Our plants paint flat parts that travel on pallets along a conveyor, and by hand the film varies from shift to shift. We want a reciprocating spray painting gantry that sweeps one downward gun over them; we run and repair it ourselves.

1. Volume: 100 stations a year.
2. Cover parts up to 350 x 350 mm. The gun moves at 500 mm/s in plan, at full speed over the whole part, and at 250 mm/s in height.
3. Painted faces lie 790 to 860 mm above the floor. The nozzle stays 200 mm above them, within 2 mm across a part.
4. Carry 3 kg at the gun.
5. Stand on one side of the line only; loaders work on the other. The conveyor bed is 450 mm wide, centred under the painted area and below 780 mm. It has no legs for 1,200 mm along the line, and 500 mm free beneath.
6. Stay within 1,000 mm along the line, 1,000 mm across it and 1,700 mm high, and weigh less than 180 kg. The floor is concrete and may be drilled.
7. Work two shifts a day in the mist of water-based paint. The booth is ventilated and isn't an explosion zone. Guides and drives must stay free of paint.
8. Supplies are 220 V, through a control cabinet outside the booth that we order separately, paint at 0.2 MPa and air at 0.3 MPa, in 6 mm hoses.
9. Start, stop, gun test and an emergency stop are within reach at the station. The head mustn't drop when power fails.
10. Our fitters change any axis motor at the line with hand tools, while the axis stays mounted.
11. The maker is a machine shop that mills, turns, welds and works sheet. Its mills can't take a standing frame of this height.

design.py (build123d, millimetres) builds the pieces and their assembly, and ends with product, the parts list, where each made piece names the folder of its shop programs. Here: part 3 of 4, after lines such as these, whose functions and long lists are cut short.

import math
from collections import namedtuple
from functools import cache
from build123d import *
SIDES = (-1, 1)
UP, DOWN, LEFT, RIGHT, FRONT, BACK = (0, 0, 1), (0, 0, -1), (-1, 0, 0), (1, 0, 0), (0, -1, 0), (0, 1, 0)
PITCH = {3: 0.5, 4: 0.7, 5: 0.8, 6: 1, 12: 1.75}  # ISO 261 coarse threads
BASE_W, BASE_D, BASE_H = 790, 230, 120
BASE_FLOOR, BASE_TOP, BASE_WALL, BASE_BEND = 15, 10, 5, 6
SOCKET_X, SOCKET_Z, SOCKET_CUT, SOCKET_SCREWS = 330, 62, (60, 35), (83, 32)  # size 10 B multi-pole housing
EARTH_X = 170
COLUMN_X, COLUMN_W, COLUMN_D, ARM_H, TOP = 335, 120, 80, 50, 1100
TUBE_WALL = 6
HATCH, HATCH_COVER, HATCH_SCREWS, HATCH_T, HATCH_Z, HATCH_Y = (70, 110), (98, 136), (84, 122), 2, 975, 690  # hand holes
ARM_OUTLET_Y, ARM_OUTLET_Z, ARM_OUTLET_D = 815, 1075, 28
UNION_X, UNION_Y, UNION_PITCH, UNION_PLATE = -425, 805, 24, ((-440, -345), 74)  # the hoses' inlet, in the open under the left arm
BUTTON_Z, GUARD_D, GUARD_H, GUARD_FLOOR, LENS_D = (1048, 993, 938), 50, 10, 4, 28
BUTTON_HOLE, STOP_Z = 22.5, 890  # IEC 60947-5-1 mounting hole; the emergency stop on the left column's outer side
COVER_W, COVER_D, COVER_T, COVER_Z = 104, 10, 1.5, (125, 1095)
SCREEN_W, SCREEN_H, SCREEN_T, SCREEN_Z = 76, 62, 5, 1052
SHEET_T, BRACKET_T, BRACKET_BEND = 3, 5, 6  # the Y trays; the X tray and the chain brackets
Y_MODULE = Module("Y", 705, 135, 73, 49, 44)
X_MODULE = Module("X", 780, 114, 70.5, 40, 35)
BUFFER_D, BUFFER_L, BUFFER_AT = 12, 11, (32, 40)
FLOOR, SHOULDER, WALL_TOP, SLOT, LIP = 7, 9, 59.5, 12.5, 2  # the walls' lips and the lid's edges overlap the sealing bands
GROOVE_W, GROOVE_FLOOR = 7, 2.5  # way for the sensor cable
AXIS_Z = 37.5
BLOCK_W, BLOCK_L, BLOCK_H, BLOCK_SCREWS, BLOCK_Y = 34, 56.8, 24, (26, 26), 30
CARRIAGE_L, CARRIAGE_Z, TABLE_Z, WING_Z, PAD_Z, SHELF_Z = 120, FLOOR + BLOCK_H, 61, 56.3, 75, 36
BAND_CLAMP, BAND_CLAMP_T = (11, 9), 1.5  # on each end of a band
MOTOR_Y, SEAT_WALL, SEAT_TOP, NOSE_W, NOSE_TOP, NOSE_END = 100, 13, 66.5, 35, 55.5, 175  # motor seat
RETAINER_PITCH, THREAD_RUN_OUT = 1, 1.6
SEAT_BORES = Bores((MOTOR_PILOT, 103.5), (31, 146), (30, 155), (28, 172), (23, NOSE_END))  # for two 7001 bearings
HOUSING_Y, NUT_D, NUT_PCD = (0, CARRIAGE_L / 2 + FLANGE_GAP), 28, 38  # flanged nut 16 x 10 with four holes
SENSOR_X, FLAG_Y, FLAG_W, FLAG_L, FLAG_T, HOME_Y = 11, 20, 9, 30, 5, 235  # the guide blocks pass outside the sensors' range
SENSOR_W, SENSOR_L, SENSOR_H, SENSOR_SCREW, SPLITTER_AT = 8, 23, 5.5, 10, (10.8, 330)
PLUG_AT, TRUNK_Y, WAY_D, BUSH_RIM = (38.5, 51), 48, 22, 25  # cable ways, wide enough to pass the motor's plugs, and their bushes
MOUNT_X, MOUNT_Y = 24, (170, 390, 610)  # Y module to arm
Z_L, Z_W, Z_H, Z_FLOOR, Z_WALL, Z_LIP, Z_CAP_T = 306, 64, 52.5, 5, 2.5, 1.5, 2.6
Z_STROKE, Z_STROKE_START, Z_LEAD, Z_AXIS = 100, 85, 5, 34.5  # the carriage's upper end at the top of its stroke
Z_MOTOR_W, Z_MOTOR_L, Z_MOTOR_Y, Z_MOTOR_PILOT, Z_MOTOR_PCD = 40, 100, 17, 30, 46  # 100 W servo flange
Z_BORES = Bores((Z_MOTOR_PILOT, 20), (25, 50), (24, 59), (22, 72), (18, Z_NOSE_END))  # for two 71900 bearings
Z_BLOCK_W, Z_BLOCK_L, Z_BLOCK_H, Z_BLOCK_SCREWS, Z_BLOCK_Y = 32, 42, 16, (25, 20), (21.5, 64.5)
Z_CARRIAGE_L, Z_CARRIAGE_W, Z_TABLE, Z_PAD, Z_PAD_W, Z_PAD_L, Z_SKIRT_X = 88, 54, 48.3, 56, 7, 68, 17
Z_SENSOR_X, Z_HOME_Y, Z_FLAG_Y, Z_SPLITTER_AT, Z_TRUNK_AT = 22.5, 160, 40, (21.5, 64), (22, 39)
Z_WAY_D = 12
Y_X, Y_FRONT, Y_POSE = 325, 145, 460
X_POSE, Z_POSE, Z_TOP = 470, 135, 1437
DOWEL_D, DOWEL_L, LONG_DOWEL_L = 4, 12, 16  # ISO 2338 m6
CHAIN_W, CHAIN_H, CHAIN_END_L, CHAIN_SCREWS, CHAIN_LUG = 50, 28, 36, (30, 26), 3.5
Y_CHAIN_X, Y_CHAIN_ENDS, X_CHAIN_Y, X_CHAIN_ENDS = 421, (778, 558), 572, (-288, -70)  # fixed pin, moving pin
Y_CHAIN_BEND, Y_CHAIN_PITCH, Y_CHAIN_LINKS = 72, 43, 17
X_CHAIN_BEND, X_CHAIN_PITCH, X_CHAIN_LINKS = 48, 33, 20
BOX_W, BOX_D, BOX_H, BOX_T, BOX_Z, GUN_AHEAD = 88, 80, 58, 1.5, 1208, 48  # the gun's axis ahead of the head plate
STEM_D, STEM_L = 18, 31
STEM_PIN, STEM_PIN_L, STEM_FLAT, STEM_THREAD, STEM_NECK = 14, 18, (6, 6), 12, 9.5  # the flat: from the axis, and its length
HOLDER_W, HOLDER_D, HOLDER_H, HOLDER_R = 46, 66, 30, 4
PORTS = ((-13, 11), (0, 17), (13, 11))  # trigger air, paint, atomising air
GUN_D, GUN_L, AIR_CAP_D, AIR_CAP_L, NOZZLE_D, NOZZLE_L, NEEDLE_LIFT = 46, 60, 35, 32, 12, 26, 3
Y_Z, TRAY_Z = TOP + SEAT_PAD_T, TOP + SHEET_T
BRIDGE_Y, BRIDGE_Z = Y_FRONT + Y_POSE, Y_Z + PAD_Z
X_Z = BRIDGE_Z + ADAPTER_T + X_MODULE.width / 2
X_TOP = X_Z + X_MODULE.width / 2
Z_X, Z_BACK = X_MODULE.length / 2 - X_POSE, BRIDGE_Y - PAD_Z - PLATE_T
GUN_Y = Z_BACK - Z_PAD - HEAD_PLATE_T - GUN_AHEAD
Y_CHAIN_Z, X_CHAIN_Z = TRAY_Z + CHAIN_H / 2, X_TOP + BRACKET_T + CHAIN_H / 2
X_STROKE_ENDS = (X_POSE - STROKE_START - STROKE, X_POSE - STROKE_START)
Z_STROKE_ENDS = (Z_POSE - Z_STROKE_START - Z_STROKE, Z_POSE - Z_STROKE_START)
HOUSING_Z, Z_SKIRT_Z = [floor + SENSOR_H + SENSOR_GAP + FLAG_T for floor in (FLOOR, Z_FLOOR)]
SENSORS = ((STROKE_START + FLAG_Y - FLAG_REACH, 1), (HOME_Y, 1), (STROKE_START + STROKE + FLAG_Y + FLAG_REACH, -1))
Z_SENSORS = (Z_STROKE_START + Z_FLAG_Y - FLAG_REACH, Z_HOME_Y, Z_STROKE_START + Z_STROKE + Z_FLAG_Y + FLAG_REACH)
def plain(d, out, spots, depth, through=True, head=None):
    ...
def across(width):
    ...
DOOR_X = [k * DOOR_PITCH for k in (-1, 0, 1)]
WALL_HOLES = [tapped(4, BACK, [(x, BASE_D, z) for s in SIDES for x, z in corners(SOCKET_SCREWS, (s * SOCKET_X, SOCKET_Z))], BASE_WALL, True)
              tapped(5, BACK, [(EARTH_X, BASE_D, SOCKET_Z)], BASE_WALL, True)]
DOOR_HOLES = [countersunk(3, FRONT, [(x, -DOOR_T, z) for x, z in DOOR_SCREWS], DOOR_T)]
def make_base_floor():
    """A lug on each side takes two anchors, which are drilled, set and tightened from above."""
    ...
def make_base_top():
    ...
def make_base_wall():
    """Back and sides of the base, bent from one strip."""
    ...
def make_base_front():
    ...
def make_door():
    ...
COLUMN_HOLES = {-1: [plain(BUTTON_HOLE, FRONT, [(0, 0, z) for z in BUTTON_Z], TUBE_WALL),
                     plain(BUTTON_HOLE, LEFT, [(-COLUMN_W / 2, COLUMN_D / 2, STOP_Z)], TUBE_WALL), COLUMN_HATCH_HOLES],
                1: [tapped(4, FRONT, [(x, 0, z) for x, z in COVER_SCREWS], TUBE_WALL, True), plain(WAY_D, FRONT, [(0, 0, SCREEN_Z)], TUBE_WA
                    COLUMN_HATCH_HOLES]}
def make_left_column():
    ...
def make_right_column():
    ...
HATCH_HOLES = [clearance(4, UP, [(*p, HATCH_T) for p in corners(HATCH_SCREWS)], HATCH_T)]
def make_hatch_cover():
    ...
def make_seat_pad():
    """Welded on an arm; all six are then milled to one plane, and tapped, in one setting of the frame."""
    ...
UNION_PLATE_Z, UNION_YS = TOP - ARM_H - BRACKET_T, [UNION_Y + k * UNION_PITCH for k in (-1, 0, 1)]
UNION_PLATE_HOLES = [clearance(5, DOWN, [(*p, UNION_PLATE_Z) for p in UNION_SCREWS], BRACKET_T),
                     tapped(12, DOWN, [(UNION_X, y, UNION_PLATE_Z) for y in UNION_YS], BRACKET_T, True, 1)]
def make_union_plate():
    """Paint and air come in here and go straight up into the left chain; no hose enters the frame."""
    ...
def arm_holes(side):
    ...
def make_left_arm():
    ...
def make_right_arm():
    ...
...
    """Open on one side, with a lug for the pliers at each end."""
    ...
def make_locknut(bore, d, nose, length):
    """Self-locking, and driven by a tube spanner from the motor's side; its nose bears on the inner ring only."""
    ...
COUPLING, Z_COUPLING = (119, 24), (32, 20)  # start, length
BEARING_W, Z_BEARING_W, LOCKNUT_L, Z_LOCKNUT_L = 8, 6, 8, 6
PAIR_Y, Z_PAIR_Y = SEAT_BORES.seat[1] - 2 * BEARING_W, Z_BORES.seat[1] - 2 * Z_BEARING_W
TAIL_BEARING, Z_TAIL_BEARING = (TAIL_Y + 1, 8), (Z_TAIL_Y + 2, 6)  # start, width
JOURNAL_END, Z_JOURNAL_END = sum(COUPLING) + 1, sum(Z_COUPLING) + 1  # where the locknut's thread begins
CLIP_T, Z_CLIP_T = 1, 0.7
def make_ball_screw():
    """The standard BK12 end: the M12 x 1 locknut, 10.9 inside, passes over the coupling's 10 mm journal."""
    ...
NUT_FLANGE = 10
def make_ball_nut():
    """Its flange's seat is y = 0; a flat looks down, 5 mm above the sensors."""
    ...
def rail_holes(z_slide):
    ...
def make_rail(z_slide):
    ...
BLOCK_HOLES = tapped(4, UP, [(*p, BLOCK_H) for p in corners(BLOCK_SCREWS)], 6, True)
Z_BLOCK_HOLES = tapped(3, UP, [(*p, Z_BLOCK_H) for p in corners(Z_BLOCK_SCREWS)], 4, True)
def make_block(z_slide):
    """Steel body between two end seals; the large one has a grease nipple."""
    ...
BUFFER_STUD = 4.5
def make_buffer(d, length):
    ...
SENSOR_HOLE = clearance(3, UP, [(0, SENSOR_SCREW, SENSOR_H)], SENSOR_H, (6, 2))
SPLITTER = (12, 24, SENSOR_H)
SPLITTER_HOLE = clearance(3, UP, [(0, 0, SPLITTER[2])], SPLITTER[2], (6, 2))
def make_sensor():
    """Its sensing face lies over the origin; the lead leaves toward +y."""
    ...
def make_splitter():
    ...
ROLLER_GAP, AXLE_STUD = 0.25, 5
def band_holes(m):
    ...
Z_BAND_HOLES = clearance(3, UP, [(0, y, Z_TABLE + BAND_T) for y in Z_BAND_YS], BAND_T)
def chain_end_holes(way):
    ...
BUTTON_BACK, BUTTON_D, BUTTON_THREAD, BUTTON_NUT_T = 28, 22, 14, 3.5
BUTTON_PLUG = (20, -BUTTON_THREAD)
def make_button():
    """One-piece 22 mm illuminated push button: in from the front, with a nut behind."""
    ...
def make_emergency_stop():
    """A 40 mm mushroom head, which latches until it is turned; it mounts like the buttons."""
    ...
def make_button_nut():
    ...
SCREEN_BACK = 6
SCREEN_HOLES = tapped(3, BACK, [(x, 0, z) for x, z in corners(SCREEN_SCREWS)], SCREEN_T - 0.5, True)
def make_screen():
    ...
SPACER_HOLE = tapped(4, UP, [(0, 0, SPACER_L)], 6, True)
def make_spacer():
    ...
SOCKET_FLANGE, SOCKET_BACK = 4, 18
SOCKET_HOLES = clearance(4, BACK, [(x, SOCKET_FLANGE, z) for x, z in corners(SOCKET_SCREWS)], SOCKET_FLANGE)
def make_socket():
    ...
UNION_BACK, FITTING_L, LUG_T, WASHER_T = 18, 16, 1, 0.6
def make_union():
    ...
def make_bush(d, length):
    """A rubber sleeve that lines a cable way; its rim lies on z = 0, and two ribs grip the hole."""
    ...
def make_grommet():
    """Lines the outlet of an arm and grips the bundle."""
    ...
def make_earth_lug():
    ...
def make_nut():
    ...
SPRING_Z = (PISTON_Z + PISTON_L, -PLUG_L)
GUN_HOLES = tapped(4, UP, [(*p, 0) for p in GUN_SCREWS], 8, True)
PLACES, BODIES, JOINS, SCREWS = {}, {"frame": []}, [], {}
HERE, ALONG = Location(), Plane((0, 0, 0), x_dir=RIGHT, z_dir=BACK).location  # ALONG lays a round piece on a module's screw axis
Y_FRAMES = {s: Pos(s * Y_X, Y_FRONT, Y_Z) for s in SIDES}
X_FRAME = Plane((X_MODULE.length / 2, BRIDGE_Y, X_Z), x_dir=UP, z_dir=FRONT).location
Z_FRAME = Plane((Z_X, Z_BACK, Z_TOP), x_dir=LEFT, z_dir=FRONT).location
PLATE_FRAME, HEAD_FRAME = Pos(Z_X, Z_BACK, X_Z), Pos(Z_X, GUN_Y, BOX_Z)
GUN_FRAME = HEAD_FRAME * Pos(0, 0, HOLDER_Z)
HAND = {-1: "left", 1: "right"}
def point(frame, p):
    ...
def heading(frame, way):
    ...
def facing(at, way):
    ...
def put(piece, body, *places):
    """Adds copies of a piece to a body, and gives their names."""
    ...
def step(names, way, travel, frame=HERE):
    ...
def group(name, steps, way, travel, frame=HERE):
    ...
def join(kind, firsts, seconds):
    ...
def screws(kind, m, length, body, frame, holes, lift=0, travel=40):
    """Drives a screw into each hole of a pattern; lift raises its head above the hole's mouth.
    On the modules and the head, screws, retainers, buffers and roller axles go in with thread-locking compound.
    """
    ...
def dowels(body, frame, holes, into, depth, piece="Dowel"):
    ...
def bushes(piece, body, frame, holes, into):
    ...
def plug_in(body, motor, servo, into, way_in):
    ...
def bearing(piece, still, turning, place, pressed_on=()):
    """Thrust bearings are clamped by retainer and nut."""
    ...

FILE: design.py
def weld_frame():
    floor, wall, front, top = [put(piece, "frame", HERE) for piece in ("Base floor", "Base wall", "Base front", "Base top")]
    join("weld", floor + top, wall + front)
    join("weld", wall, front)
    steps = group("base", [step(floor, UP, 50), step(wall, UP, 50), step(front, FRONT, 50), step(top, UP, 50)], UP, 50)
    for s in SIDES:
        column, arm, cap = [put(piece, "frame", Pos(s * COLUMN_X, 0, 0)) for piece in (f"{HAND[s].title()} column", f"{HAND[s].title()} arm", "Arm cap")]
        pads = put("Seat pad", "frame", *[Pos(s * Y_X, Y_FRONT + y, TOP) for y in MOUNT_Y])
        join("weld", column, top + arm)
        join("weld", arm, cap + pads)
        steps += group(f"{HAND[s]} upright", [step(column, UP, 50), step(arm, UP, 100), step(cap, BACK, 30), step(pads, UP, 30)], UP, 50)
    return steps


def fit_buttons():
    """Each nut comes in by the hand hole."""
    buttons, stop = [facing((-COLUMN_X, 0, z), FRONT) for z in BUTTON_Z], facing((-COLUMN_X - COLUMN_W / 2, COLUMN_D / 2, STOP_Z), LEFT)
    steps = [step(put("Button guard", "frame", *buttons), FRONT, 30), step(put("Button", "frame", *buttons), FRONT, 60),
             step(put("Emergency stop", "frame", stop), LEFT, 40)]
    for place in [*buttons, stop]:
        steps.append({"put": put("Button nut", "frame", place * Pos(0, 0, -TUBE_WALL - BUTTON_NUT_T)),
                      "path": [heading(place, (0, 0, -BUTTON_BACK)), [0, 0, HATCH_Z - place.position.Z], [0, COLUMN_D, 0]]})
    return steps


def fit_frame():
    steps = weld_frame() + fit_buttons()
    for s in SIDES:
        at, holes = Pos(s * COLUMN_X, 0, 0), arm_holes(s)
        steps += [bushes("Short bush", "frame", at, holes["cable ways"], [f"{HAND[s].title()} arm-1"]),
                  step(put("Grommet", "frame", at * facing(holes["outlet"].spots[0], (s, 0, 0))), (s, 0, 0), 20)]
        for middle, out in (((0, COLUMN_D, HATCH_Z), BACK), ((0, HATCH_Y, TOP - ARM_H), DOWN)):
            hatch = at * Plane(middle, x_dir=RIGHT, z_dir=out).location
            steps += [step(put("Hatch cover", "frame", hatch), out, 30), screws("Button screw", 4, 8, "frame", hatch, HATCH_HOLES[0])]
    steps += [step(put("Union plate", "frame", HERE), DOWN, 30), screws("Cap screw", 5, 12, "frame", HERE, UNION_PLATE_HOLES[0]),
              step(put("Hose union", "frame", *[facing(p, DOWN) for p in UNION_PLATE_HOLES[1].spots]), DOWN, 40)]
    for s in SIDES:
        at = Pos(s * SOCKET_X, BASE_D, SOCKET_Z)
        steps += [step(put("Cable socket", "frame", at), BACK, 40), screws("Cap screw", 4, 10, "frame", at, SOCKET_HOLES)]
    earth = facing((EARTH_X, BASE_D - BASE_WALL, SOCKET_Z), FRONT)
    lug = put("Earth lug", "frame", Plane(earth.position, x_dir=RIGHT, z_dir=FRONT).location)
    steps += [screws("Cap screw", 5, 12, "frame", HERE, WALL_HOLES[1]),
              step(lug, FRONT, 250), step(put("Toothed washer", "frame", earth * Pos(0, 0, LUG_T)), FRONT, 250),
              step(put("Nut M5", "frame", earth * Pos(0, 0, LUG_T + WASHER_T)), FRONT, 250)]
    for x in DOOR_X:
        steps += [step(put("Door", "frame", Pos(x, 0, 0)), FRONT, 30), screws("Sunk screw", 3, 8, "frame", Pos(x, 0, 0), DOOR_HOLES[0])]
    at, screen = Pos(COLUMN_X, 0, 0), Pos(COLUMN_X, -COVER_D, SCREEN_Z)
    steps += [bushes("Short bush", "frame", at, COLUMN_HOLES[1][1], ["Right column-1"]),
              step(put("Cover spacer", "frame", *[at * facing(p, FRONT) for p in COLUMN_HOLES[1][0].spots]), FRONT, 30)]
    steps += group("cover", [step(put("Column cover", "frame", at), FRONT, 30), step(put("Screen", "frame", screen), FRONT, 30),
                             screws("Button screw", 3, 5, "frame", at, COVER_HOLES[1])], FRONT, 30)
    return steps + [screws("Button screw", 4, 6, "frame", at, COVER_HOLES[0])]


def fit_sensors(body, frame, places, splitter):
    steps = [step(put("Sensor", body, *[frame * p for p in places]) + put("Sensor splitter", body, frame * splitter), UP, 80, frame)]
    steps += [screws("Button screw", 3, 8, body, frame * p, SENSOR_HOLE, travel=70) for p in places]
    return steps + [screws("Button screw", 3, 8, body, frame * splitter, SPLITTER_HOLE, travel=70)]

def sensor_places(z_slide):
    if z_slide:
        return [Pos(Z_SENSOR_X, y, Z_FLOOR) * Rot(0, 0, 180) for y in Z_SENSORS]
    return [Pos(SENSOR_X, y, FLOOR) * Rot(0, 0, 0 if way > 0 else 180) for y, way in SENSORS]


def motor_place(frame, plug_side):
    """In the left Y module the motor is turned half round, so that its sockets look outward there too."""
    return frame * Pos(0, MOTOR_Y, AXIS_Z) * Rot(0, 90 - 90 * plug_side, 0)


DRIVES, BENDS = {}, []


def fit_module(m, name, frame, pose, still, moving, plug_side):
    """Gives the steps that build a long module, and those that plug it in and close it once it is mounted."""
    turning, holes, carriage = f"{name} screw", body_holes(m), frame * Pos(0, pose, 0)
    axis = lambda y: frame * Pos(0, y, AXIS_Z)
    body = put(f"{m.name} body", still, frame)
    seat_z = FLOOR if m is Y_MODULE else SHOULDER
    steps = [step(body, UP, 50, frame),
             bushes("Short bush", still, frame, plain(WAY_D, UP, [(plug_side * PLUG_AT[0], PLUG_AT[1], seat_z)], seat_z), body)]
    for s in SIDES:
        rail = frame * Pos(s * m.rail, 0, FLOOR)
        blocks = put("Guide block", moving, *[rail * Pos(0, pose + e * BLOCK_Y, 0) * Rot(0, 0, 90 - 90 * e) for e in SIDES])
        steps += [step(put("Rail", still, rail), UP, 80, frame), screws("Cap screw", 4, 12, still, rail, rail_holes(False), travel=60),
                  step(blocks, BACK, m.length - pose + 80, frame)]
    steps += fit_sensors(still, frame, sensor_places(False), Pos(*SPLITTER_AT, FLOOR)) + [dowels(still, frame, holes["dowels"], body, 6)]

    screw, nut = put("Ball screw", turning, axis(0)), put("Ball nut", moving, axis(pose + HOUSING_Y[1]))
    seat, tail, housing = put("Motor seat", still, frame), put("Tail support", still, frame), put("Nut housing", moving, carriage)
    flag, clip = carriage * Pos(SENSOR_X, FLAG_Y, HOUSING_Z), put("Circlip", turning, axis(sum(TAIL_BEARING)) * ALONG)
    spindle = [step(screw + nut, UP, 50, frame), step(housing, FRONT, pose, frame),
               screws("Cap screw", 5, 20, moving, carriage, HOUSING_HOLES[1], NUT_FLANGE), step(put("Sensor flag", moving, flag), DOWN, 20, frame),
               screws("Sunk screw", 3, 10, moving, flag, FLAG_HOLES[0]),
               step(bearing("Tail bearing", still, turning, axis(TAIL_BEARING[0]), screw), BACK, 30, frame),
               step(clip, BACK, 20, frame)]
    motor = motor_place(frame, plug_side)
    stator, rotor, coupling = put("Servo motor", still, motor), put("Servo rotor", turning, motor), put("Coupling", turning, axis(COUPLING[0]))
    join("snap", clip, screw)
    join("clamp", coupling, rotor + screw)
    buffers = [put("Buffer", still, *[frame * facing(p, h.out) for p in h.spots]) for h in (SEAT_HOLES["buffers"], TAIL_HOLES["buffers"])]
    drive = [step(seat, UP, 50, frame), step(buffers[0], BACK, 20, frame),
             *[step(bearing("Thrust bearing", still, turning, axis(PAIR_Y + k * BEARING_W)), FRONT, 90, frame) for k in (1, 0)],
             step(put("Bearing retainer", still, axis(PAIR_Y - RETAINER_L) * ALONG), FRONT, 80, frame),
             *group(f"{name} spindle", spindle, BACK, 60, frame),
             step(put("Locknut", turning, axis(PAIR_Y - LOCKNUT_L)), FRONT, 80, frame), step(coupling, FRONT, 60, frame),
             step(stator + rotor, FRONT, 50, frame),
             screws("Cap screw", 5, 14, still, frame, SEAT_HOLES["motor"], SERVO.flange, 90),
             step(tail, BACK, 30, frame), step(buffers[1], FRONT, 20, frame)]
    steps += group(f"{name} drive", drive, UP, 90, frame)
    steps.append(screws("Sunk screw", 5, 16, still, frame, holes["seats"]))

    table, rolling = put(f"{m.name} carriage", moving, carriage), []
    DRIVES[name] = dict(motor=stator + rotor, screw=screw + nut, at=list(axis(MOTOR_Y).position), on=still,
                        ends=[table + pair[:1] for pair in buffers])
    sledge = [step(table, UP, 50, frame)]
    for s in SIDES:
        spots = [carriage * facing(p, (s, 0, 0)) for p in roller_spots(m, s)]
        rollers, axles = put("Band roller", moving, *[p * Pos(0, 0, ROLLER_GAP) for p in spots]), put("Roller axle", moving, *spots)
        sledge += [step(rollers, (s, 0, 0), 20, frame), step(axles, (s, 0, 0), 30, frame)]
        rolling.append(rollers + axles + table)
    fixing = carriage_holes(m)
    shelf = fixing["outer block screws"]._replace(out=UP)
    steps += group(f"{name} carriage", sledge, UP, 60, frame)
    steps += [dowels(moving, carriage, fixing["housing dowel"]._replace(spots=[(*p, TABLE_Z) for p in HOUSING_DOWELS]), housing, DOWEL_L),
              screws("Cap screw", 4, 35, moving, carriage, fixing["inner block screws"]),
              screws("Cap screw", 4, 10, moving, carriage, shelf, SHELF_Z - CARRIAGE_Z, 50),
              screws("Cap screw", 4, 12, moving, carriage, fixing["nut housing"])]

    ends = [frame, frame * Pos(0, m.length, 0) * Rot(0, 0, 180)]
    for end in ends:
        steps += [step(put(f"{m.name} end block", still, end), FRONT, 30, end)]
    steps.append(screws("Cap screw", 4, 16, still, frame, holes["end blocks"], END_NOTCH[1] - FLOOR, 60))
    for end in ends:
        steps += [step(put(f"{m.name} end cap", still, end), FRONT, 30, end), screws("Sunk screw", 4, 12, still, end, CAP_HOLES[0])]
    closing = plug_in(still, motor, SERVO, stator, heading(frame, (0, 0, 50)))
    for s, touching in zip(SIDES, rolling):
        at = frame * Pos(s * band_x(m), 0, 0)
        band = put(f"{m.name} sealing band", still, at)
        BENDS.extend([band[0], other] for other in touching)
        clamps = put("Band clamp", still, *[at * Pos(*p) for p in band_holes(m).spots])
        closing += [{"put": band, "in_place": "threaded"}, step(clamps, UP, 20, frame),
                    screws("Button screw", 3, 8, still, at, band_holes(m), BAND_CLAMP_T)]
    lid, (lid_screws, *ports) = put(f"{m.name} lid", still, frame), lid_holes(m)
    closing += [step(lid, UP, 40, frame), screws("Button screw", 3, 8, still, frame, lid_screws),
                *[bushes("Port plug", still, frame, pattern, lid) for pattern in ports]]
    return steps, closing + [dowels(moving, carriage, fixing["dowels"], table, 6)]


def fit_y_axis(side):
    frame, name = Y_FRAMES[side], f"{HAND[side]} Y"
    top = Pos(side * Y_X, Y_FRONT, TRAY_Z)
    tray = top if side > 0 else top * Pos(0, 0, -SHEET_T) * Rot(0, 180, 0)
    module, closing = fit_module(Y_MODULE, name, frame, Y_POSE, "frame", "bridge", side)
    steps = [step(put("Y tray", "frame", tray), UP, 30),
             screws("Button screw", 4, 8, "frame", Pos(side * COLUMN_X, 0, 0), arm_holes(side)["tray"], SHEET_T),
             *group(f"{name} module", module, UP, 50),
             screws("Cap screw", 6, 12, "frame", frame, body_holes(Y_MODULE)["mounting"], travel=70), *closing]
    adapter, upright = Pos(side * Y_X, BRIDGE_Y, BRIDGE_Z), Pos(side * Y_X, BRIDGE_Y, X_Z)
    steps += group(f"{HAND[side]} adapter",
                   [step(put("Bridge adapter", "bridge", adapter), UP, 30), step(put("Bridge upright", "bridge", upright), UP, 30),
                    screws("Sunk screw", 6, 20, "bridge", adapter, ADAPTER_HOLES["upright"])], UP, 40)
    return steps + [screws("Cap screw", 5, 12, "bridge", adapter, ADAPTER_HOLES["carriage"])]


def fit_x_axis():
    module, closing = fit_module(X_MODULE, "X", X_FRAME, X_POSE, "bridge", "cross slide", 1)
    tray = Pos(0, BRIDGE_Y, X_TOP)
    steps = group("X module", module, UP, 150)
    for s in SIDES:
        upright = Pos(s * Y_X, BRIDGE_Y, X_Z)
        steps += [screws("Cap screw", 6, 20, "bridge", upright, UPRIGHT_HOLES["module"]),
                  step(put(f"{HAND[s].title()} chain bracket", "bridge", upright), BACK, 80),
                  screws("Cap screw", 5, 14, "bridge", upright, y_bracket_holes(s)[0])]
    return steps + [bushes("Long bush", "bridge", Pos(Y_X, BRIDGE_Y, X_Z), UPRIGHT_HOLES["cables"], ["Bridge upright-2"]), *closing,
                    step(put("X tray", "bridge", tray), UP, 30), screws("Button screw", 4, 12, "bridge", tray, X_TRAY_HOLES[0]),
                    step(put("Cross plate", "cross slide", PLATE_FRAME), FRONT, 40),
                    screws("Cap screw", 5, 12, "cross slide", PLATE_FRAME, PLATE_HOLES["carriage"]),
                    step(put("X chain bracket", "cross slide", PLATE_FRAME), BACK, 40),
                    screws("Cap screw", 5, 14, "cross slide", PLATE_FRAME, X_BRACKET_HOLES[0])]


def fit_z_axis():
    frame, still, moving, turning = Z_FRAME, "cross slide", "head", "Z screw"
    axis = lambda y: frame * Pos(0, y, Z_AXIS)
    rail, carriage = frame * Pos(0, 0, Z_FLOOR), frame * Pos(0, Z_POSE, 0)
    flag, table = carriage * Pos(Z_SENSOR_X, Z_FLAG_Y, Z_SKIRT_Z), put("Z carriage", moving, carriage)
    seat, tail, screw = put("Z motor seat", still, frame), put("Z tail support", still, frame), put("Z ball screw", turning, axis(0))
    nut, clip = put("Z ball nut", moving, axis(Z_POSE + Z_CARRIAGE_L)), put("Z circlip", turning, axis(sum(Z_TAIL_BEARING)) * ALONG)
    stator, rotor = put("Z servo motor", still, axis(Z_MOTOR_Y)), put("Z servo rotor", turning, axis(Z_MOTOR_Y))
    body, coupling = put("Z body", still, frame), put("Z coupling", turning, axis(Z_COUPLING[0]))
    join("snap", clip, screw)
    join("clamp", coupling, rotor + screw)
    buffers = [put("Z buffer", still, frame * facing(h.spots[0], h.out)) for h in (Z_SEAT_HOLES["buffer"], Z_TAIL_HOLES["buffer"])]
    pins = lambda spots: Z_BODY_HOLES["dowels"]._replace(spots=[(*p, 0) for p in spots])
    steps = [step(body, UP, 50, frame), bushes("Z bush", still, frame, plain(Z_WAY_D, DOWN, [(*Z_TRUNK_AT, 0)], Z_FLOOR), body),
             dowels(still, frame, pins(Z_RAIL_PINS), body, Z_FLOOR + 3.5, "Long dowel"), step(put("Z rail", still, rail), UP, 70, frame),
             screws("Cap screw", 3, 10, still, rail, rail_holes(True), travel=60),
             step(put("Z guide block", moving, *[rail * Pos(0, Z_POSE + y, 0) for y in Z_BLOCK_Y]), BACK, 200, frame),
             *fit_sensors(still, frame, sensor_places(True), Pos(*Z_SPLITTER_AT, Z_FLOOR)),
             *group("Z carriage", [step(table, UP, 30, frame), step(put("Sensor flag", moving, flag), DOWN, 20, frame),
                                   screws("Sunk screw", 3, 10, moving, flag, FLAG_HOLES[0])], UP, 60, frame),
             screws("Cap screw", 3, 6, moving, carriage, Z_CARRIAGE_HOLES["blocks"]),
             *group("Z seat", [step(seat, UP, 30, frame), step(buffers[0], BACK, 20, frame),
                               *[step(bearing("Z thrust bearing", still, turning, axis(Z_PAIR_Y + k * Z_BEARING_W)), FRONT, 90, frame)
                                 for k in (1, 0)],
                               step(put("Z bearing retainer", still, axis(Z_PAIR_Y - RETAINER_L) * ALONG), FRONT, 80, frame)], UP, 70, frame),
             dowels(still, frame, pins(Z_SEAT_DOWELS), seat, DOWEL_L),
             screws("Sunk screw", 4, 12, still, frame, Z_BODY_HOLES["motor seat"]), step(screw + nut, BACK, 280, frame),
             screws("Cap screw", 4, 16, moving, carriage, Z_CARRIAGE_HOLES["nut"], NUT_FLANGE, 80),
             step(bearing("Z tail bearing", still, turning, axis(Z_TAIL_BEARING[0]), screw), BACK, 30, frame), step(clip, BACK, 20, frame),
             step(tail, BACK, 40, frame), step(buffers[1], FRONT, 10, frame),
             dowels(still, frame, pins([Z_TAIL_DOWEL]), tail, DOWEL_L), screws("Sunk screw", 4, 12, still, frame, Z_BODY_HOLES["tail support"]),
             step(put("Z locknut", turning, axis(Z_PAIR_Y - Z_LOCKNUT_L)), FRONT, 80, frame), step(coupling, FRONT, 60, frame),
             step(stator + rotor, FRONT, 60, frame),
             screws("Cap screw", 4, 12, still, frame, Z_SEAT_HOLES["motor"], Z_SERVO.flange, 100),
             step(put("Z motor cover", still, Pos(Z_X, Z_BACK - Z_AXIS, Z_TOP) * Rot(0, 0, 180)), UP, 110),
             *[screws("Set screw", 3, 5, still, frame, Z_SEAT_HOLES[f"{HAND[s]} cover screw"], Z_SPIGOT_R + 5 - Z_W / 2) for s in SIDES]]
    DRIVES["Z"] = dict(motor=stator + rotor, screw=screw + nut, at=list(axis(Z_MOTOR_Y).position), on=still,
                       ends=[table + buffers[0], nut + buffers[1]])
    steps = [*group("Z slide", steps, FRONT, 60), screws("Sunk screw", 5, 12, still, frame, Z_BODY_HOLES["mounting"], travel=60),
             *plug_in(still, axis(Z_MOTOR_Y), Z_SERVO, stator, [0, 30, 0])]
    for s in SIDES:
        at = frame * Pos(s * Z_BAND_X, 0, 0)
        band = put("Z sealing band", still, at)
        BENDS.append(band + table)
        steps += [{"put": band, "in_place": "threaded"}, screws("Button screw", 3, 6, still, at, Z_BAND_HOLES)]
    lid = put("Z lid", still, frame)
    return steps + [step(lid, FRONT, 30), screws("Button screw", 3, 8, still, frame, Z_LID_HOLES[0]),
                    bushes("Port plug", still, frame, Z_LID_HOLES[1], lid)]


def fit_head():
    frame = HEAD_FRAME
    bracket = [step(put("Head plate", "head", frame), UP, 30), step(put("Head shelf", "head", frame), FRONT, 30),
               screws("Sunk screw", 4, 16, "head", frame, HEAD_PLATE_HOLES["shelf"])]
    gun = [name for piece in ("Gun body", "Gun plug", "Air cap", "Air nozzle", "Nozzle") for name in put(piece, "head", GUN_FRAME)]
    gun += put("Needle", "needle", GUN_FRAME) + put("Needle spring", "head", GUN_FRAME * Pos(0, 0, SPRING_Z[0]))
    holder = [step(put("Gun holder", "head", frame), UP, 30), step(put("O-ring", "head", *[GUN_FRAME * Pos(*p, 0.4) for p in PORTS]), DOWN, 10),
              step(gun, DOWN, 30),
              screws("Cap screw", 4, 30, "head", frame, HOLDER_HOLES["gun"]),
              step(put("Hose fitting", "head", *[frame * Pos(*p, -STEM_L) for p in PORTS]), UP, 20)]
    return [*group("head bracket", bracket, FRONT, 40), screws("Sunk screw", 4, 16, "head", frame, HEAD_PLATE_HOLES["carriage"], travel=20),
            step(put("Stem", "head", frame), DOWN, 90), step(put("Stem nut", "head", frame * Pos(0, 0, SHELF_Z1)), UP, 70),
            *group("gun", holder, DOWN, 40),
            screws("Set screw", 5, 10, "head", frame, HOLDER_HOLES["set screw"], STEM_FLAT[0] + 10 - HOLDER_W / 2),
            step(put("Head box", "head", frame), UP, 70), step(put("Knob", "head", frame * Pos(0, 0, BOX_H)), UP, 30)]


# ---- Cable chains. In a chain's frame x runs from the fixed pin toward the bend, and z up to the upper run.
Chain = namedtuple("Chain", "name link frame pitch bend count reach still moving joint way")
CHAINS = [*[Chain(f"{HAND[s]} chain", "Y chain link", Plane((s * Y_CHAIN_X, Y_CHAIN_ENDS[0], Y_CHAIN_Z), x_dir=FRONT, z_dir=UP).location,
                  Y_CHAIN_PITCH, Y_CHAIN_BEND, Y_CHAIN_LINKS,
                  Y_CHAIN_ENDS[0] - Y_CHAIN_ENDS[1], "frame", "bridge", "Y", -1) for s in SIDES],
          Chain("cross chain", "X chain link", Pos(X_CHAIN_ENDS[0], X_CHAIN_Y, X_CHAIN_Z), X_CHAIN_PITCH, X_CHAIN_BEND, X_CHAIN_LINKS,
                X_CHAIN_ENDS[1] - X_CHAIN_ENDS[0], "bridge", "cross slide", "X", 1)]


@cache
def chain_pins(pitch, r, count, reach):
    """The pins of a chain that lies on its tray, turns through a half circle and ends at reach on the upper run."""
    def lay(centre):
        pins = [(0, 0)]
        while len(pins) <= count:
            x, z = pins[-1]
            gap = centre - x
            if z == 0 and gap >= pitch:
                pins.append((x + pitch, 0))
                continue
            if z == 0:
                a = math.atan2(r, gap) + math.asin((pitch ** 2 - gap ** 2 - 2 * r * r) / (2 * r * math.hypot(gap, r)))
            else:
                a = math.atan2(-gap, r - z) + 2 * math.asin(pitch / 2 / r)
            pins.append((centre + r * math.sin(a),
                         r - r * math.cos(a)) if a < math.pi and z < 2 * r else (x - math.sqrt(pitch ** 2 - (2 * r - z) ** 2), 2 * r))
        return pins
    low, high = 0, (count * pitch + reach - math.pi * r) / 2 + pitch / 4
    for _ in range(40):
        middle = (low + high) / 2
        low, high = (middle, high) if lay(middle)[-1][0] < reach else (low, middle)
    return lay(low)


def chain_slopes(chain, travel=0):
    pins = chain_pins(chain.pitch, chain.bend, chain.count, chain.reach + chain.way * travel)
    return pins, [math.degrees(math.atan2(b[1] - a[1], b[0] - a[0])) for a, b in zip(pins, pins[1:])]


def chain_turns(chain, travel=0):
    slopes = chain_slopes(chain, travel)[1]
    return [b - a for a, b in zip([0] + slopes, slopes)]


def link_places(chain):
    """Each link, and the moving end last."""
    pins, slopes = chain_slopes(chain)
    return [chain.frame * Pos(x, 0, z) * Rot(0, -slope, 0) for (x, z), slope in zip(pins, slopes + [180])]


def link_body(chain, k):
    return chain.still if k < 0 else f"{chain.name} link {k + 1}"


def fit_chain(chain):
    """The Y trays are too thin for a thread: there the fixed end takes through screws and lock nuts."""
    (*links, end), lugs, nuts = link_places(chain), chain_end_holes(-1), chain.joint == "Y"
    steps = [step(put("Chain fixed end", chain.still, chain.frame), UP, 30),
             screws("Button screw", 4, 12 if nuts else 8, chain.still, chain.frame, lugs)]
    if nuts:
        steps.append(step(put("Lock nut M4", chain.still, *[chain.frame * facing((x, y, z - CHAIN_LUG - SHEET_T), DOWN) for x, y, z in lugs.spots]),
                          DOWN, 15))
    steps += [step(put("Chain moving end", chain.moving, end), UP, 30), screws("Button screw", 4, 8, chain.moving, end, chain_end_holes(1))]
    return steps + [{"put": put(chain.link, link_body(chain, k), place), "in_place": "opened"} for k, place in enumerate(links)]


def chain_hinges(chain):
    most, hinges = math.degrees(2 * math.asin(chain.pitch / 2 / chain.bend)), []
    for k, (place, turn) in enumerate(zip(link_places(chain), chain_turns(chain))):
        hinges.append({"name": f"{chain.name} {k + 1}", "type": "hinge", "on": link_body(chain, k - 1), "moves": link_body(chain, k),
                       "at": list(place.position), "axis": heading(chain.frame, FRONT),
                       "range": [round(-turn - 0.1, 1), round(most - turn + 0.1, 1)], "limp" if k else "slack": True})
    return hinges


ORDER = [*fit_frame(), *fit_y_axis(-1), *fit_y_axis(1), *fit_x_axis(), *fit_z_axis(), *fit_head(), *[s for chain in CHAINS for s in fit_chain(chain)]]


# ======== Cables and hoses

TRUNK_D, LEAD_D, HOSE_D, LAYER = 4, 2.5, 6, 6.3
LANE = 4  # from a chain's divider to the cables on one side, and to the hoses on the other
CABLE_BEND = 3.2  # diameters


def laid(body, d, route):
    """Points and headings along a route of straight runs and round corners."""
    route = [Vector(p) for p in route]
    ways = [(b - a).normalized() for a, b in zip(route, route[1:])]
    marks = [(route[0], ways[0])]
    for corner, a, b in zip(route[1:], ways, ways[1:]):
        reach = CABLE_BEND * d * math.tan(math.radians(a.get_angle(b)) / 2)
        marks += [(corner - a * reach, a), (corner + b * reach, b)]
    marks.append((route[-1], ways[-1]))
    kept = [mark for mark, before in zip(marks, [None] + marks) if not before or (mark[0] - before[0]).dot(mark[1]) > 0.5]
    return [[body, [round(v, 3) for v in p], [round(v, 4) for v in way]] for p, way in kept]


def beside(route, offset):
    """The route of a cable that keeps its place in a bundle."""
    route, offset = [Vector(p) for p in route], Vector(offset)
    own = [route[0] + offset]
    for a, b, c in zip(route, route[1:], route[2:]):
        before, after = (b - a).normalized(), (c - b).normalized()
        mitre = before + after
        offset -= before * (offset.dot(mitre) / before.dot(mitre))
        own.append(b + offset)
        offset -= after * offset.dot(after)
    return own + [route[-1] + offset]


def through_chain(chain, place):
    return [[link_body(chain, k), [round(v, 2) for v in point(link, (chain.pitch / 2, *place))], heading(link, RIGHT)]
            for k, link in enumerate(link_places(chain)[:-1])]


def cable(d, *runs, finish="black rubber"):
    return {"d": d, "finish": finish, "through": [mark for marks in runs for mark in marks]}


def to_socket(x, y):
    """From a place in a column's foot to the socket behind it."""
    z = SOCKET_Z - 27 + y / 2
    return [(x, y, z), (x, BASE_D - SOCKET_BACK, z)]


def down_column(side, at, foot):
    """Down a column, drawing in toward the hole in its foot; at and foot are (outward, y)."""
    x, low = side * (COLUMN_X + at[0]), side * (COLUMN_X + foot[0])
    return [(x, at[1], 600), (low, foot[1], 300), *to_socket(low, foot[1])]


def up_to_chain(side, place, middle=0):
    """From the base, up the column and along the arm into a Y chain; middle: where the bundle's centre lies across the chain."""
    x, chain, y = side * (COLUMN_X + 3), side * Y_CHAIN_X + middle, COLUMN_D / 2 + 10
    line = [(chain, Y_CHAIN_ENDS[0] - 12, Y_CHAIN_Z), (chain, Y_CHAIN_ENDS[0] + 14, Y_CHAIN_Z), (chain, ARM_OUTLET_Y, ARM_OUTLET_Z),
            (x, ARM_OUTLET_Y, ARM_OUTLET_Z), (x, y, ARM_OUTLET_Z), (x, y, SOCKET_Z + 5), (x, BASE_D - SOCKET_BACK, SOCKET_Z + 5)]
    return beside(line, (place[0] - middle, 0, place[1]))[::-1]


def from_plug(motor, servo, plug, straight=0):
    """A cable's end in its plug, and its first corner."""
    place, reach = motor * sockets(servo)[plug], plug.length / 2
    return [point(place, (x, 0, PLUG_H / 2)) for x in (reach - PLUG_ENTRY, reach + straight + CABLE_BEND * plug.cable)]


def trunk_in_module(frame):
    """The sensor cable from the splitter, under the motor, to the hole in the floor."""
    x, y, z, low = SPLITTER_AT[0] - 4, SPLITTER_AT[1] - SPLITTER[1] / 2, FLOOR + 2.6, GROOVE_FLOOR + TRUNK_D / 2 + 0.2
    return [point(frame, p) for p in [(x, y, z), (x, y - 6, z), (0, y - 26, z), (0, y - 56, low), (0, TRUNK_Y - 3, low)]]


def sensor_leads(body, frame):
    z, x, (start, end) = FLOOR + 3, SPLITTER_AT[0], [SPLITTER_AT[1] + y for y in across(SPLITTER[1])]
    limit, home, far = [y + way * (SENSOR_L - 4) for y, way in SENSORS]
    lane = SENSOR_X - SENSOR_W / 2 - 2
    routes = [[(SENSOR_X, limit, z), (SENSOR_X, limit + 3, z), (lane, limit + 13, z), (lane, home + 5, z), (x, home + 25, z), (x, start, z)],
              [(SENSOR_X, home, z), (SENSOR_X, home + 10, z), (x + 4, home + 30, z), (x + 4, start, z)], [(SENSOR_X, far, z), (SENSOR_X, end, z)]]
    return [cable(LEAD_D, laid(body, LEAD_D, [point(frame, p) for p in route])) for route in routes]


def z_sensor_leads():
    x, lane, end, leads = Z_SENSOR_X, Z_SENSOR_X + SENSOR_W / 2 + 1.4, Z_SPLITTER_AT[1] + SPLITTER[1] / 2, []
    for k, y in enumerate(y - SENSOR_L + 4 for y in Z_SENSORS):
        z = Z_FLOOR + (3, 1.5, 4.3)[k]
        entry = [(lane, end + 10, z)] + [(Z_SPLITTER_AT[0] + 4, end + ahead, z) for ahead in (3, 0)]
        route = [(x, y, z), (x, y - 4, z), (lane, y - 16, z), *entry] if k else [(x, y, z), (x, end, z)]
        leads.append(cable(LEAD_D, laid("cross slide", LEAD_D, [point(Z_FRAME, p) for p in route])))
    return leads


def y_cables(side):
    frame, cables = Y_FRAMES[side], []
    for plug, z, at, foot in ((ENCODER_PLUG, ARM_OUTLET_Z, (22, 33), (18, 28)), (POWER_PLUG, ARM_OUTLET_Z - 6.5, (22, 40), (18, 42))):
        end, corner = from_plug(motor_place(frame, side), SERVO, plug)
        route = [end, corner, (corner.X, corner.Y, z), (corner.X, at[1], z), *down_column(side, at, foot)]
        cables.append(cable(plug.cable, laid("frame", plug.cable, route)))
    x, y = side * Y_X, Y_FRONT + TRUNK_Y - 3
    route = [*trunk_in_module(frame), (x, y, ARM_OUTLET_Z + 6), (x - side * 8, 44, ARM_OUTLET_Z + 6),
             *down_column(side, (Y_X - COLUMN_X - 8, 44), (-18, 44))]
    return cables + [cable(TRUNK_D, laid("frame", TRUNK_D, route))] + sensor_leads("frame", frame)


def x_cables():
    """They come by the right chain."""
    chain, cables = CHAINS[1], []
    for plug, place, back in ((POWER_PLUG, (LANE, 0), 45), (ENCODER_PLUG, (-LANE, 0), 37), (None, (LANE, LAYER), 36)):
        d, start = plug.cable if plug else TRUNK_D, point(link_places(chain)[-1], (10, *place))
        inside = (from_plug(motor_place(X_FRAME, 1), SERVO, plug) if plug else trunk_in_module(X_FRAME))[::-1]
        route = [start, (start.X, BRIDGE_Y + back, start.Z), (inside[0].X, BRIDGE_Y + back, inside[0].Z), *inside]
        cables.append(cable(d, laid("frame", d, up_to_chain(1, place)), through_chain(chain, place), laid("bridge", d, route)))
    return cables + sensor_leads("bridge", X_FRAME)


def to_cross_slide(d, place, feed):
    """From its feed through the left chain, up behind the bridge and through the cross chain; gives the runs, and where it leaves the last link."""
    top, back = Y_CHAIN_Z + 2 * Y_CHAIN_BEND, BRIDGE_Y + 25
    line = [(-Y_CHAIN_X, Y_CHAIN_ENDS[1] + 10, top), (-Y_CHAIN_X, back, top), (-Y_CHAIN_X, back, X_CHAIN_Z), (-Y_CHAIN_X, X_CHAIN_Y, X_CHAIN_Z),
            (X_CHAIN_ENDS[0] - 10, X_CHAIN_Y, X_CHAIN_Z)]
    runs = [laid("frame", d, feed), through_chain(CHAINS[0], place), laid("bridge", d, beside(line, (place[0], 0, -place[1]))),
            through_chain(CHAINS[2], place)]
    return runs, point(link_places(CHAINS[2])[-1], (10, *place))


def z_cables():
    cables, motor = [], Z_FRAME * Pos(0, Z_MOTOR_Y, Z_AXIS)
    for plug, layer, straight in ((POWER_PLUG, -7.7, 26), (BRAKE_PLUG, -2.2, 40), (ENCODER_PLUG, 3, 42)):
        runs, start = to_cross_slide(plug.cable, (LANE, layer), up_to_chain(-1, (LANE, layer), LANE))
        end, corner = from_plug(motor, Z_SERVO, plug, straight)
        cables.append(cable(plug.cable, *runs, laid("cross slide", plug.cable, [start, (corner.X, start.Y, start.Z), corner, end])))
    runs, start = to_cross_slide(TRUNK_D, (LANE, 8), up_to_chain(-1, (LANE, 8), LANE))
    hole, end = [point(Z_FRAME, (Z_TRUNK_AT[0], y, Z_FLOOR + 3)) for y in (Z_TRUNK_AT[1] - 2.2, Z_SPLITTER_AT[1] - SPLITTER[1] / 2)]
    route = [start, (Z_X - 57, start.Y, start.Z), (Z_X - 57, Z_BACK + 16, hole.Z), (hole.X, Z_BACK + 16, hole.Z), hole, end]
    return cables + [cable(TRUNK_D, *runs, laid("cross slide", TRUNK_D, route))] + z_sensor_leads()

def hoses():
    """They hang in a U beside the Z slide, deep enough for its stroke, and enter the head box from behind."""
    lines, inlet = [], (-HEAD_PLATE_W / 2 - 6, GUN_AHEAD)
    down, up = Z_BACK - GUN_Y - 5, GUN_AHEAD + 19
    for k, (port, union) in enumerate(zip(PORTS, UNION_YS)):
        layer, tip, slot = (k - 1) * LAYER, UNION_PLATE_Z + UNION_BACK, UNION_Y + (k - 1) * 15
        feed = [(union, tip), (union, tip + 6), (slot, tip + 25), (slot, Y_CHAIN_Z + layer), (Y_CHAIN_ENDS[0] - 12, Y_CHAIN_Z + layer)]
        runs, start = to_cross_slide(HOSE_D, (-LANE, layer), [(UNION_X, *p) for p in feed])
        x, z = -Z_W / 2 - 3.5 - 6.2 * k, 34 + 6.5 * k
        fall = [start, (Z_X + x, start.Y, start.Z), (Z_X + x, GUN_Y + down, start.Z), (Z_X + x, GUN_Y + down, BOX_Z + BOX_H)]
        loop = [(x, down, -10), (x, down, -30), (x, up, -30), (x, up, z), (2 * inlet[0] - x, 2 * inlet[1] - up, z), (*port, z), (*port, 6 - STEM_L)]
        lines.append(cable(HOSE_D, *runs, laid("cross slide", HOSE_D, fall), laid("head", HOSE_D, [point(HEAD_FRAME, p) for p in loop]),
                           finish="black plastic"))
    return lines


def panel_cables():
    cables = []
    for k, z in enumerate(BUTTON_Z):
        at, y = (-38 + 6 * k, BUTTON_BACK - 8), BUTTON_BACK - 8
        route = [(-COLUMN_X + BUTTON_PLUG[0] / 2, y, z), (-COLUMN_X - at[0], y, z), *down_column(-1, at, (-26 + 6 * k, 26))]
        cables.append(cable(TRUNK_D, laid("frame", TRUNK_D, route)))
    at = (COLUMN_W / 2 - BUTTON_BACK + 6, COLUMN_D / 2)
    route = [(-COLUMN_X - at[0], at[1], STOP_Z - BUTTON_PLUG[0] / 2), *down_column(-1, at, (24, 50))]
    cables.append(cable(TRUNK_D, laid("frame", TRUNK_D, route)))
    route = [(COLUMN_X, SCREEN_BACK - COVER_D, SCREEN_Z), (COLUMN_X, 22, SCREEN_Z), *down_column(1, (0, 22), (-5, 27))]
    y = BASE_D - BASE_WALL - 1
    earth = [(EARTH_X + 18, y - 1.5, SOCKET_Z), (EARTH_X + 40, y - 1.5, SOCKET_Z), (SOCKET_X - 60, y - 40, SOCKET_Z),
             (SOCKET_X - 25, y - 40, SOCKET_Z), (SOCKET_X - 25, BASE_D - SOCKET_BACK, SOCKET_Z)]
    return cables + [cable(TRUNK_D, laid("frame", TRUNK_D, route)), cable(3, laid("frame", 3, earth), finish="green plastic")]



def glide(start, end, speed=500, stride=20):
    """Moves the axes in a straight line while the chains roll along."""
    distance = max(abs(end[axis] - start[axis]) for axis in end)
    count, frames = math.ceil(distance / stride), []
    for k in range(1, count + 1):
        move = {axis: round(start[axis] + (end[axis] - start[axis]) * k / count, 2) for axis in end}
        for chain in (chain for chain in CHAINS if chain.joint in move):
            turns = zip(chain_turns(chain, move[chain.joint]), chain_turns(chain))
            move.update({f"{chain.name} {n + 1}": round(now - drawn, 3) for n, (now, drawn) in enumerate(turns)})
        frames.append({"move": move, "seconds": round(distance / count / speed, 3), "steady": True})
    start.update(end)
    return frames


def painting():
    now = {"X": 0, "Y": 0, "Z": 0}
    frames = glide(now, {"X": X_STROKE_ENDS[0], "Y": -200, "Z": 40}) + [{"move": {"Z": Z_STROKE_ENDS[0]}, "seconds": 0.4},
                                                                  {"move": {"needle": NEEDLE_LIFT}, "seconds": 0.1}]
    for k, y in enumerate((-90, 20, 130, None)):
        frames += glide(now, {"X": X_STROKE_ENDS[1 - k % 2]}) + (glide(now, {"Y": y}) if y else [])
    frames += [{"move": {"needle": 0}, "seconds": 0.1}, {"move": {"Z": Z_STROKE_ENDS[1]}, "seconds": 0.4}]
    now["Z"] = Z_STROKE_ENDS[1]
    return frames + glide(now, {"X": 0, "Y": 0, "Z": 0})


# ======== The product

def copies(piece, shape):
    return [place * shape for place in PLACES[piece]]


def screw_copies(name):
    return copies(name, make_screw(*SCREWS[name]))


def made(name, material, finish, **more):
    return {name: {"folder": name.lower().replace(" ", "_"), "material": material, "finish": finish, **more}}


def bought(name, sold_as, material, finish, grams, **more):
    return {name: {"bought": sold_as, "material": material, "finish": finish, "grams": grams, **more}}


def thread(male, d, pitch, start, end):
    return {"male": male, "d": d, "pitch": pitch, "from": list(start), "to": list(end)}


def threads_of(holes):
    return [thread(False, holes.d, holes.pitch, p, Vector(p) - Vector(holes.out) * holes.depth) for p in holes.spots]


def stud(d, pitch, z0, z1):
    return [thread(True, d, pitch, (0, 0, z0), (0, 0, z1))]


def seat_thread(bores, z):
    return [thread(False, bores.thread[0], RETAINER_PITCH, (0, bores.room[1], z), (0, bores.thread[1], z))]


def bearing_rings(name, sold_as, grams):
    return {**bought(f"{name} outer ring", sold_as, "steel", "steel", round(0.65 * grams)),
            **bought(f"{name} inner ring", sold_as, "steel", "steel", round(0.35 * grams))}


STEEL, ALUMINIUM, EXTRUSION, SHEET_ALUMINIUM = "mild steel S235", "aluminium 6061-T6", "aluminium 6063-T6", "aluminium 5052-H32"
GREY, SILVER, ZINC = "#9b9d9b paint", "aluminium", "zinc steel"
SERVO_NAME = "AC servo motor 400 W 220 V 2.8 A, 1.27 N m, 3000 rpm, 17-bit encoder"
Z_SERVO_NAME = "AC servo motor 100 W 220 V 1.1 A, 0.32 N m, 3000 rpm, 17-bit encoder, 24 V brake, round body on a 40 mm flange"
GUN_NAME = "automatic spray gun, round jet, 1.2 mm nozzle, needle lifted by its air cylinder at 0.3 MPa"
PIECES = {
    **{k: v for name in ("Base floor", "Base wall", "Base front", "Base top", "Door", "Left column", "Right column", "Seat pad", "Left arm",
                         "Right arm", "Arm cap", "Hatch cover")
       for k, v in made(name, STEEL, GREY).items()},
    **{k: v for name in ("Y tray", "X tray", "Left chain bracket", "Right chain bracket", "X chain bracket", "Sensor flag", "Union plate")
       for k, v in made(name, STEEL, ZINC).items()},
    **{k: v for name in ("Y body", "X body", "Z body", "Y lid", "X lid", "Z lid") for k, v in made(name, EXTRUSION, SILVER).items()},
    **{k: v for name in ("Y end block", "X end block", "Y carriage", "X carriage", "Z carriage", "Nut housing", "Tail support", "Z tail support",
                         "Z motor cover",
                         "Bridge adapter", "Bridge upright", "Cross plate", "Head plate", "Head shelf")
       for k, v in made(name, ALUMINIUM, SILVER).items()},
    **made("Y end cap", SHEET_ALUMINIUM, SILVER), **made("X end cap", SHEET_ALUMINIUM, SILVER),
    **made("Motor seat", ALUMINIUM, SILVER, threads=seat_thread(SEAT_BORES, AXIS_Z)),
    **made("Z motor seat", ALUMINIUM, SILVER, threads=seat_thread(Z_BORES, Z_AXIS)),
    **made("Bearing retainer", "free-cutting steel 11SMnPb30", "blackened steel",
           threads=stud(SEAT_BORES.thread[0], RETAINER_PITCH, 0, RETAINER_L - RETAINER_NOSE)),
    **made("Z bearing retainer", "free-cutting steel 11SMnPb30", "blackened steel",
           threads=stud(Z_BORES.thread[0], RETAINER_PITCH, 0, RETAINER_L - RETAINER_NOSE)),
    **made("Column cover", "steel DC01", GREY), **made("Head box", "steel DC01", "white paint"),
    **made("Button guard", "acetal (POM)", "black plastic"), **made("Band roller", "acetal (POM)", "white plastic"),
    **made("Stem", "stainless steel 303", "stainless steel",
           threads=stud(6, 1, BOX_H, STEM_TOP) + stud(STEM_THREAD, PITCH[STEM_THREAD], SHELF_Z1 - 4, STEM_THREAD_END)),
    **made("Knob", ALUMINIUM, SILVER, threads=threads_of(KNOB_HOLES[0])), **made("Gun holder", ALUMINIUM, "black anodised"),
    **made("Band clamp", "steel DC01", ZINC),
    **{name: {"bought": f"{SCREW_STANDARDS[kind]} M{m}x{length}", "finish": ZINC} for name, (kind, m, length) in SCREWS.items()},
    "Dowel": {"bought": f"ISO2338 {DOWEL_D}x{DOWEL_L}"}, "Long dowel": {"bought": f"ISO2338 {DOWEL_D}x{LONG_DOWEL_L}"},
    "Stem nut": {"bought": "ISO4035 M12"}, "Nut M5": {"bought": "ISO4032 M5"}, "Lock nut M4": {"bought": "ISO10511 M4"},
    "O-ring": {"bought": "ORING 3.8x1", "material": "rubber FKM"},
    **bought("Servo motor", SERVO_NAME, "steel", "black paint", 900), **bought("Servo rotor", SERVO_NAME, "steel", "steel", 300),
    **bought("Z servo motor", Z_SERVO_NAME, "steel", "black paint", 520), **bought("Z servo rotor", Z_SERVO_NAME, "steel", "steel", 110),
    **bought("Motor plug", "keyed servo power plug, three poles and earth, 250 V 10 A", "PA6-GF30", "black plastic", 8),
    **bought("Encoder plug", "keyed encoder plug, seven poles, shielded, 5 V", "PA6-GF30", "black plastic", 5),
    **bought("Brake plug", "keyed brake plug, two poles, 24 V 1 A", "PA6-GF30", "black plastic", 3),
    **bought("Coupling", "disc coupling 14/10, clamp hubs, 4 N m", "aluminium", SILVER, 30),
    **bought("Z coupling", "disc coupling 8/8, clamp hubs, 1 N m", "aluminium", SILVER, 11),
    **bought("Ball screw", "ball screw 16 x 10 C7, ends machined", "steel", "steel", 780,
             threads=[thread(True, 12, 1, (0, JOURNAL_END, 0), (0, PAIR_Y + 1, 0))]),
    **bought("Ball nut", "ball screw 16 x 10 C7, ends machined", "steel", "steel", 230),
    **bought("Z ball screw", "ball screw 12 x 5 C7, ends machined", "steel", "steel", 200,
             threads=[thread(True, 10, 1, (0, Z_JOURNAL_END, 0), (0, Z_PAIR_Y + 1, 0))]),
    **bought("Z ball nut", "ball screw 12 x 5 C7, ends machined", "steel", "steel", 115),
    **bought("Locknut", "self-locking bearing nut M12 x 1", "steel", "blackened steel", 11,
             threads=[thread(False, 12, 1, (0, 0, 0), (0, LOCKNUT_L, 0))]),
    **bought("Z locknut", "self-locking bearing nut M10 x 1", "steel", "blackened steel", 5,
             threads=[thread(False, 10, 1, (0, 0, 0), (0, Z_LOCKNUT_L, 0))]),
    **bearing_rings("Thrust bearing", "angular contact ball bearing 7001, 12 x 28 x 8, matched back to back, light preload", 22),
    **bearing_rings("Tail bearing", "BEARING 6000", 19),
    **bearing_rings("Z thrust bearing", "angular contact ball bearing 71900, 10 x 22 x 6, matched back to back, light preload", 9),
    **bearing_rings("Z tail bearing", "ball bearing 606, 6 x 17 x 6", 6),
    **bought("Circlip", "circlip DIN 471 10 x 1", "spring steel", "blackened steel", 0.4, flexible=True),
    **bought("Z circlip", "circlip DIN 471 6 x 0.7", "spring steel", "blackened steel", 0.1, flexible=True),
    **bought("Rail", "linear guide rail, size 15, hardened and ground, 540 long", "steel", "steel", 670),
    **bought("Guide block", "linear guide block, size 15, recirculating balls", "steel", "steel", 150, threads=threads_of(BLOCK_HOLES)),
    **bought("Z rail", "miniature linear guide rail, size 15, hardened and ground, 196 long", "steel", "steel", 205),
    **bought("Z guide block", "miniature linear guide block, size 15, recirculating balls", "steel", "steel", 60, threads=threads_of(Z_BLOCK_HOLES)),
    **bought("Buffer", "elastomer profile damper 12 x 11, 3 J in 5 mm, M3 stud", "TPU", "#c8a040 plastic", 1.5, threads=stud(3, 0.5, 0, -BUFFER_STUD)),
    **bought("Z buffer", "polyurethane buffer 8 x 7, M3 stud", "TPU", "#c8a040 plastic", 1, threads=stud(3, 0.5, 0, -BUFFER_STUD)),
    **bought("Sensor", "inductive proximity sensor PNP 24 V 15 mA, range 1.5", "PBT-GF30", "#2a58a8 plastic", 4),
    **bought("Sensor splitter", "sensor splitter, three inputs, 24 V", "PBT-GF30", "black plastic", 4),
    **bought("Roller axle", "low-head shoulder screw 4 x 12, M3", "steel", "steel", 1.5, threads=stud(3, 0.5, 0, -AXLE_STUD)),
    **bought("Y sealing band", "sealing band, PTFE-coated aramid fabric, 14.5 x 0.4, punched, for Y", "fabric", "black plastic", 7, flexible=True),
    **bought("X sealing band", "sealing band, PTFE-coated aramid fabric, 14.5 x 0.4, punched, for X", "fabric", "black plastic", 8, flexible=True),
    **bought("Z sealing band", "sealing band, PTFE-coated aramid fabric, 11 x 0.4, punched, for Z", "fabric", "#8c8c90 plastic", 2, flexible=True),
    **bought("Port plug", "ribbed blanking plug for a 12 mm hole", "rubber FKM", "black rubber", 0.7),
    **bought("Y chain link", "cable chain link with divider, pitch 43, bend radius 72", "PA6-GF30", "black plastic", 22),
    **bought("X chain link", "cable chain link with divider, pitch 33, bend radius 48", "PA6-GF30", "black plastic", 15),
    **bought("Chain fixed end", "cable chain end bracket with pins", "PA6-GF30", "black plastic", 14),
    **bought("Chain moving end", "cable chain end bracket with sockets", "PA6-GF30", "black plastic", 14),
    **bought("Button", "illuminated push button, 22 mm, 24 V 2 A", "PC", "#b4c8c6 plastic", 30, threads=stud(BUTTON_D, 1, GUARD_FLOOR, -BUTTON_THREAD)),
    **bought("Emergency stop", "latching emergency stop button, 22 mm, two break contacts, 24 V 2 A", "PC", "#c0281e plastic", 45,
             threads=stud(BUTTON_D, 1, 0, -BUTTON_THREAD)),
    **bought("Button nut", "panel nut M22 x 1", "brass", "nickel", 7, threads=[thread(False, BUTTON_D, 1, (0, 0, 0), (0, 0, BUTTON_NUT_T))]),
    **bought("Screen", "touch panel 3.2 inch, 24 V 2 W, M3 brass inserts", "PC", "black plastic", 60, threads=threads_of(SCREEN_HOLES)),
    **bought("Cover spacer", "hexagon spacer M4, male and female", "steel", ZINC, 3, threads=stud(4, 0.7, 0, -TUBE_WALL) + threads_of(SPACER_HOLE)),
    **bought("Cable socket", "keyed multi-pole socket, size 10 B, high-density crimp insert, 75 poles and earth, 250 V 10 A", "aluminium", "grey paint", 190),
    **bought("Hose union", "bulkhead push-in union, 6 mm hose", "brass", "nickel", 18, threads=stud(12, 1, 0, -BRACKET_T - 3)),
    **bought("Hose fitting", "push-in fitting M5, 6 mm hose", "stainless steel", "stainless steel", 5, threads=stud(5, 0.8, 0, -4)),
    **bought("Short bush", "slit ribbed sleeve grommet 22 x 7", "rubber EPDM", "black rubber", 1),
    **bought("Long bush", "slit ribbed sleeve grommet 22 x 16", "rubber EPDM", "black rubber", 2),
    **bought("Z bush", "ribbed sleeve grommet 12 x 4", "rubber EPDM", "black rubber", 0.5),
    **bought("Grommet", "cable grommet for a 28 mm hole", "rubber EPDM", "black rubber", 2),
    **bought("Toothed washer", "toothed lock washer DIN 6798 A 5.3", "spring steel", ZINC, 0.3),
    **bought("Earth lug", "ring terminal M5 for the earth wire", "copper", "tin", 2),
    **bought("Gun body", GUN_NAME, "aluminium", "#f7b000 paint", 240, threads=threads_of(GUN_HOLES)),
    **bought("Gun plug", GUN_NAME, "aluminium", SILVER, 6),
    **bought("Air cap", GUN_NAME, "aluminium", "#8cc8e8 paint", 36), **bought("Nozzle", GUN_NAME, "stainless steel", "stainless steel", 18),
    **bought("Air nozzle", GUN_NAME, "stainless steel", "stainless steel", 10),
    **bought("Needle", GUN_NAME, "stainless steel", "stainless steel", 19),
    **bought("Needle spring", GUN_NAME, "stainless steel", "stainless steel", 2),
}

if __name__ == "__main__":
    assembly = Compound(children=[
        *copies("Base floor", make_base_floor()),  # Base floor
        *copies("Base wall", make_base_wall()),  # Base wall
        *copies("Base front", make_base_front()),  # Base front
        *copies("Base top", make_base_top()),  # Base top
        *copies("Left column", make_left_column()),  # Left column
        *copies("Seat pad", make_seat_pad()),  # Seat pad
        *copies("Left arm", make_left_arm()),  # Left arm
        *copies("Arm cap", make_arm_cap()),  # Arm cap
        *copies("Short bush", make_bush(WAY_D, FLOOR)),  # Short bush
        *copies("Grommet", make_grommet()),  # Grommet
        *copies("Right column", make_right_column()),  # Right column
        *copies("Right arm", make_right_arm()),  # Right arm
        *copies("Hatch cover", make_hatch_cover()),  # Hatch cover
        *copies("Union plate", make_union_plate()),  # Union plate
        *copies("Cable socket", make_socket()),  # Cable socket
        *copies("Earth lug", make_earth_lug()),  # Earth lug
        *copies("Hose union", make_union()),  # Hose union
        *copies("Toothed washer", make_ring(5.3, 10, WASHER_T)),  # Toothed washer
        *copies("Nut M5", make_nut()),  # Nut M5
        *copies("Door", make_door()),  # Door
        *copies("Button guard", make_button_guard()),  # Button guard
        *copies("Button", make_button()),  # Button
        *copies("Emergency stop", make_emergency_stop()),  # Emergency stop
        *copies("Button nut", make_button_nut()),  # Button nut
        *copies("Cover spacer", make_spacer()),  # Cover spacer
        *copies("Column cover", make_column_cover()),  # Column cover
        *copies("Screen", make_screen()),  # Screen
        *copies("Y body", make_y_body()),  # Y body
        *copies("Guide block", make_block(False)),  # Guide block
        *copies("Rail", make_rail(False)),  # Rail
        *copies("Sensor", make_sensor()),  # Sensor
        *copies("Sensor splitter", make_splitter()),  # Sensor splitter
        *copies("Dowel", make_dowel(DOWEL_L)),  # Dowel
        *copies("Long dowel", make_dowel(LONG_DOWEL_L)),  # Long dowel
        *copies("Ball screw", make_ball_screw()),  # Ball screw
        *copies("Ball nut", make_ball_nut()),  # Ball nut
        *copies("Motor seat", make_motor_seat()),  # Motor seat
        *copies("Tail support", make_tail_support()),  # Tail support
        *copies("Nut housing", make_nut_housing()),  # Nut housing
        *copies("Circlip", make_circlip(9.6, 13.2, CLIP_T)),  # Circlip
        *copies("Sensor flag", make_sensor_flag()),  # Sensor flag
        *copies("Tail bearing outer ring", make_ring(15.7, 26, TAIL_BEARING[1])),  # Tail bearing outer ring
        *copies("Tail bearing inner ring", make_ring(10, 15.1, TAIL_BEARING[1])),  # Tail bearing inner ring
        *copies("Servo motor", make_servo(SERVO)),  # Servo motor
        *copies("Servo rotor", make_rotor(SERVO)),  # Servo rotor
        *copies("Coupling", make_coupling(29, COUPLING[1], (14, 10))),  # Coupling
        *copies("Buffer", make_buffer(BUFFER_D, BUFFER_L)),  # Buffer
        *copies("Thrust bearing outer ring", make_ring(17.7, 28, BEARING_W)),  # Thrust bearing outer ring
        *copies("Thrust bearing inner ring", make_ring(12, 17.1, BEARING_W)),  # Thrust bearing inner ring
        *copies("Bearing retainer", make_bearing_retainer()),  # Bearing retainer
        *copies("Locknut", make_locknut(12, 20, 17, LOCKNUT_L)),  # Locknut
        *copies("Motor plug", make_plug(POWER_PLUG)),  # Motor plug
        *copies("Encoder plug", make_plug(ENCODER_PLUG)),  # Encoder plug
        *copies("Brake plug", make_plug(BRAKE_PLUG)),  # Brake plug
        *copies("Y carriage", make_y_carriage()),  # Y carriage
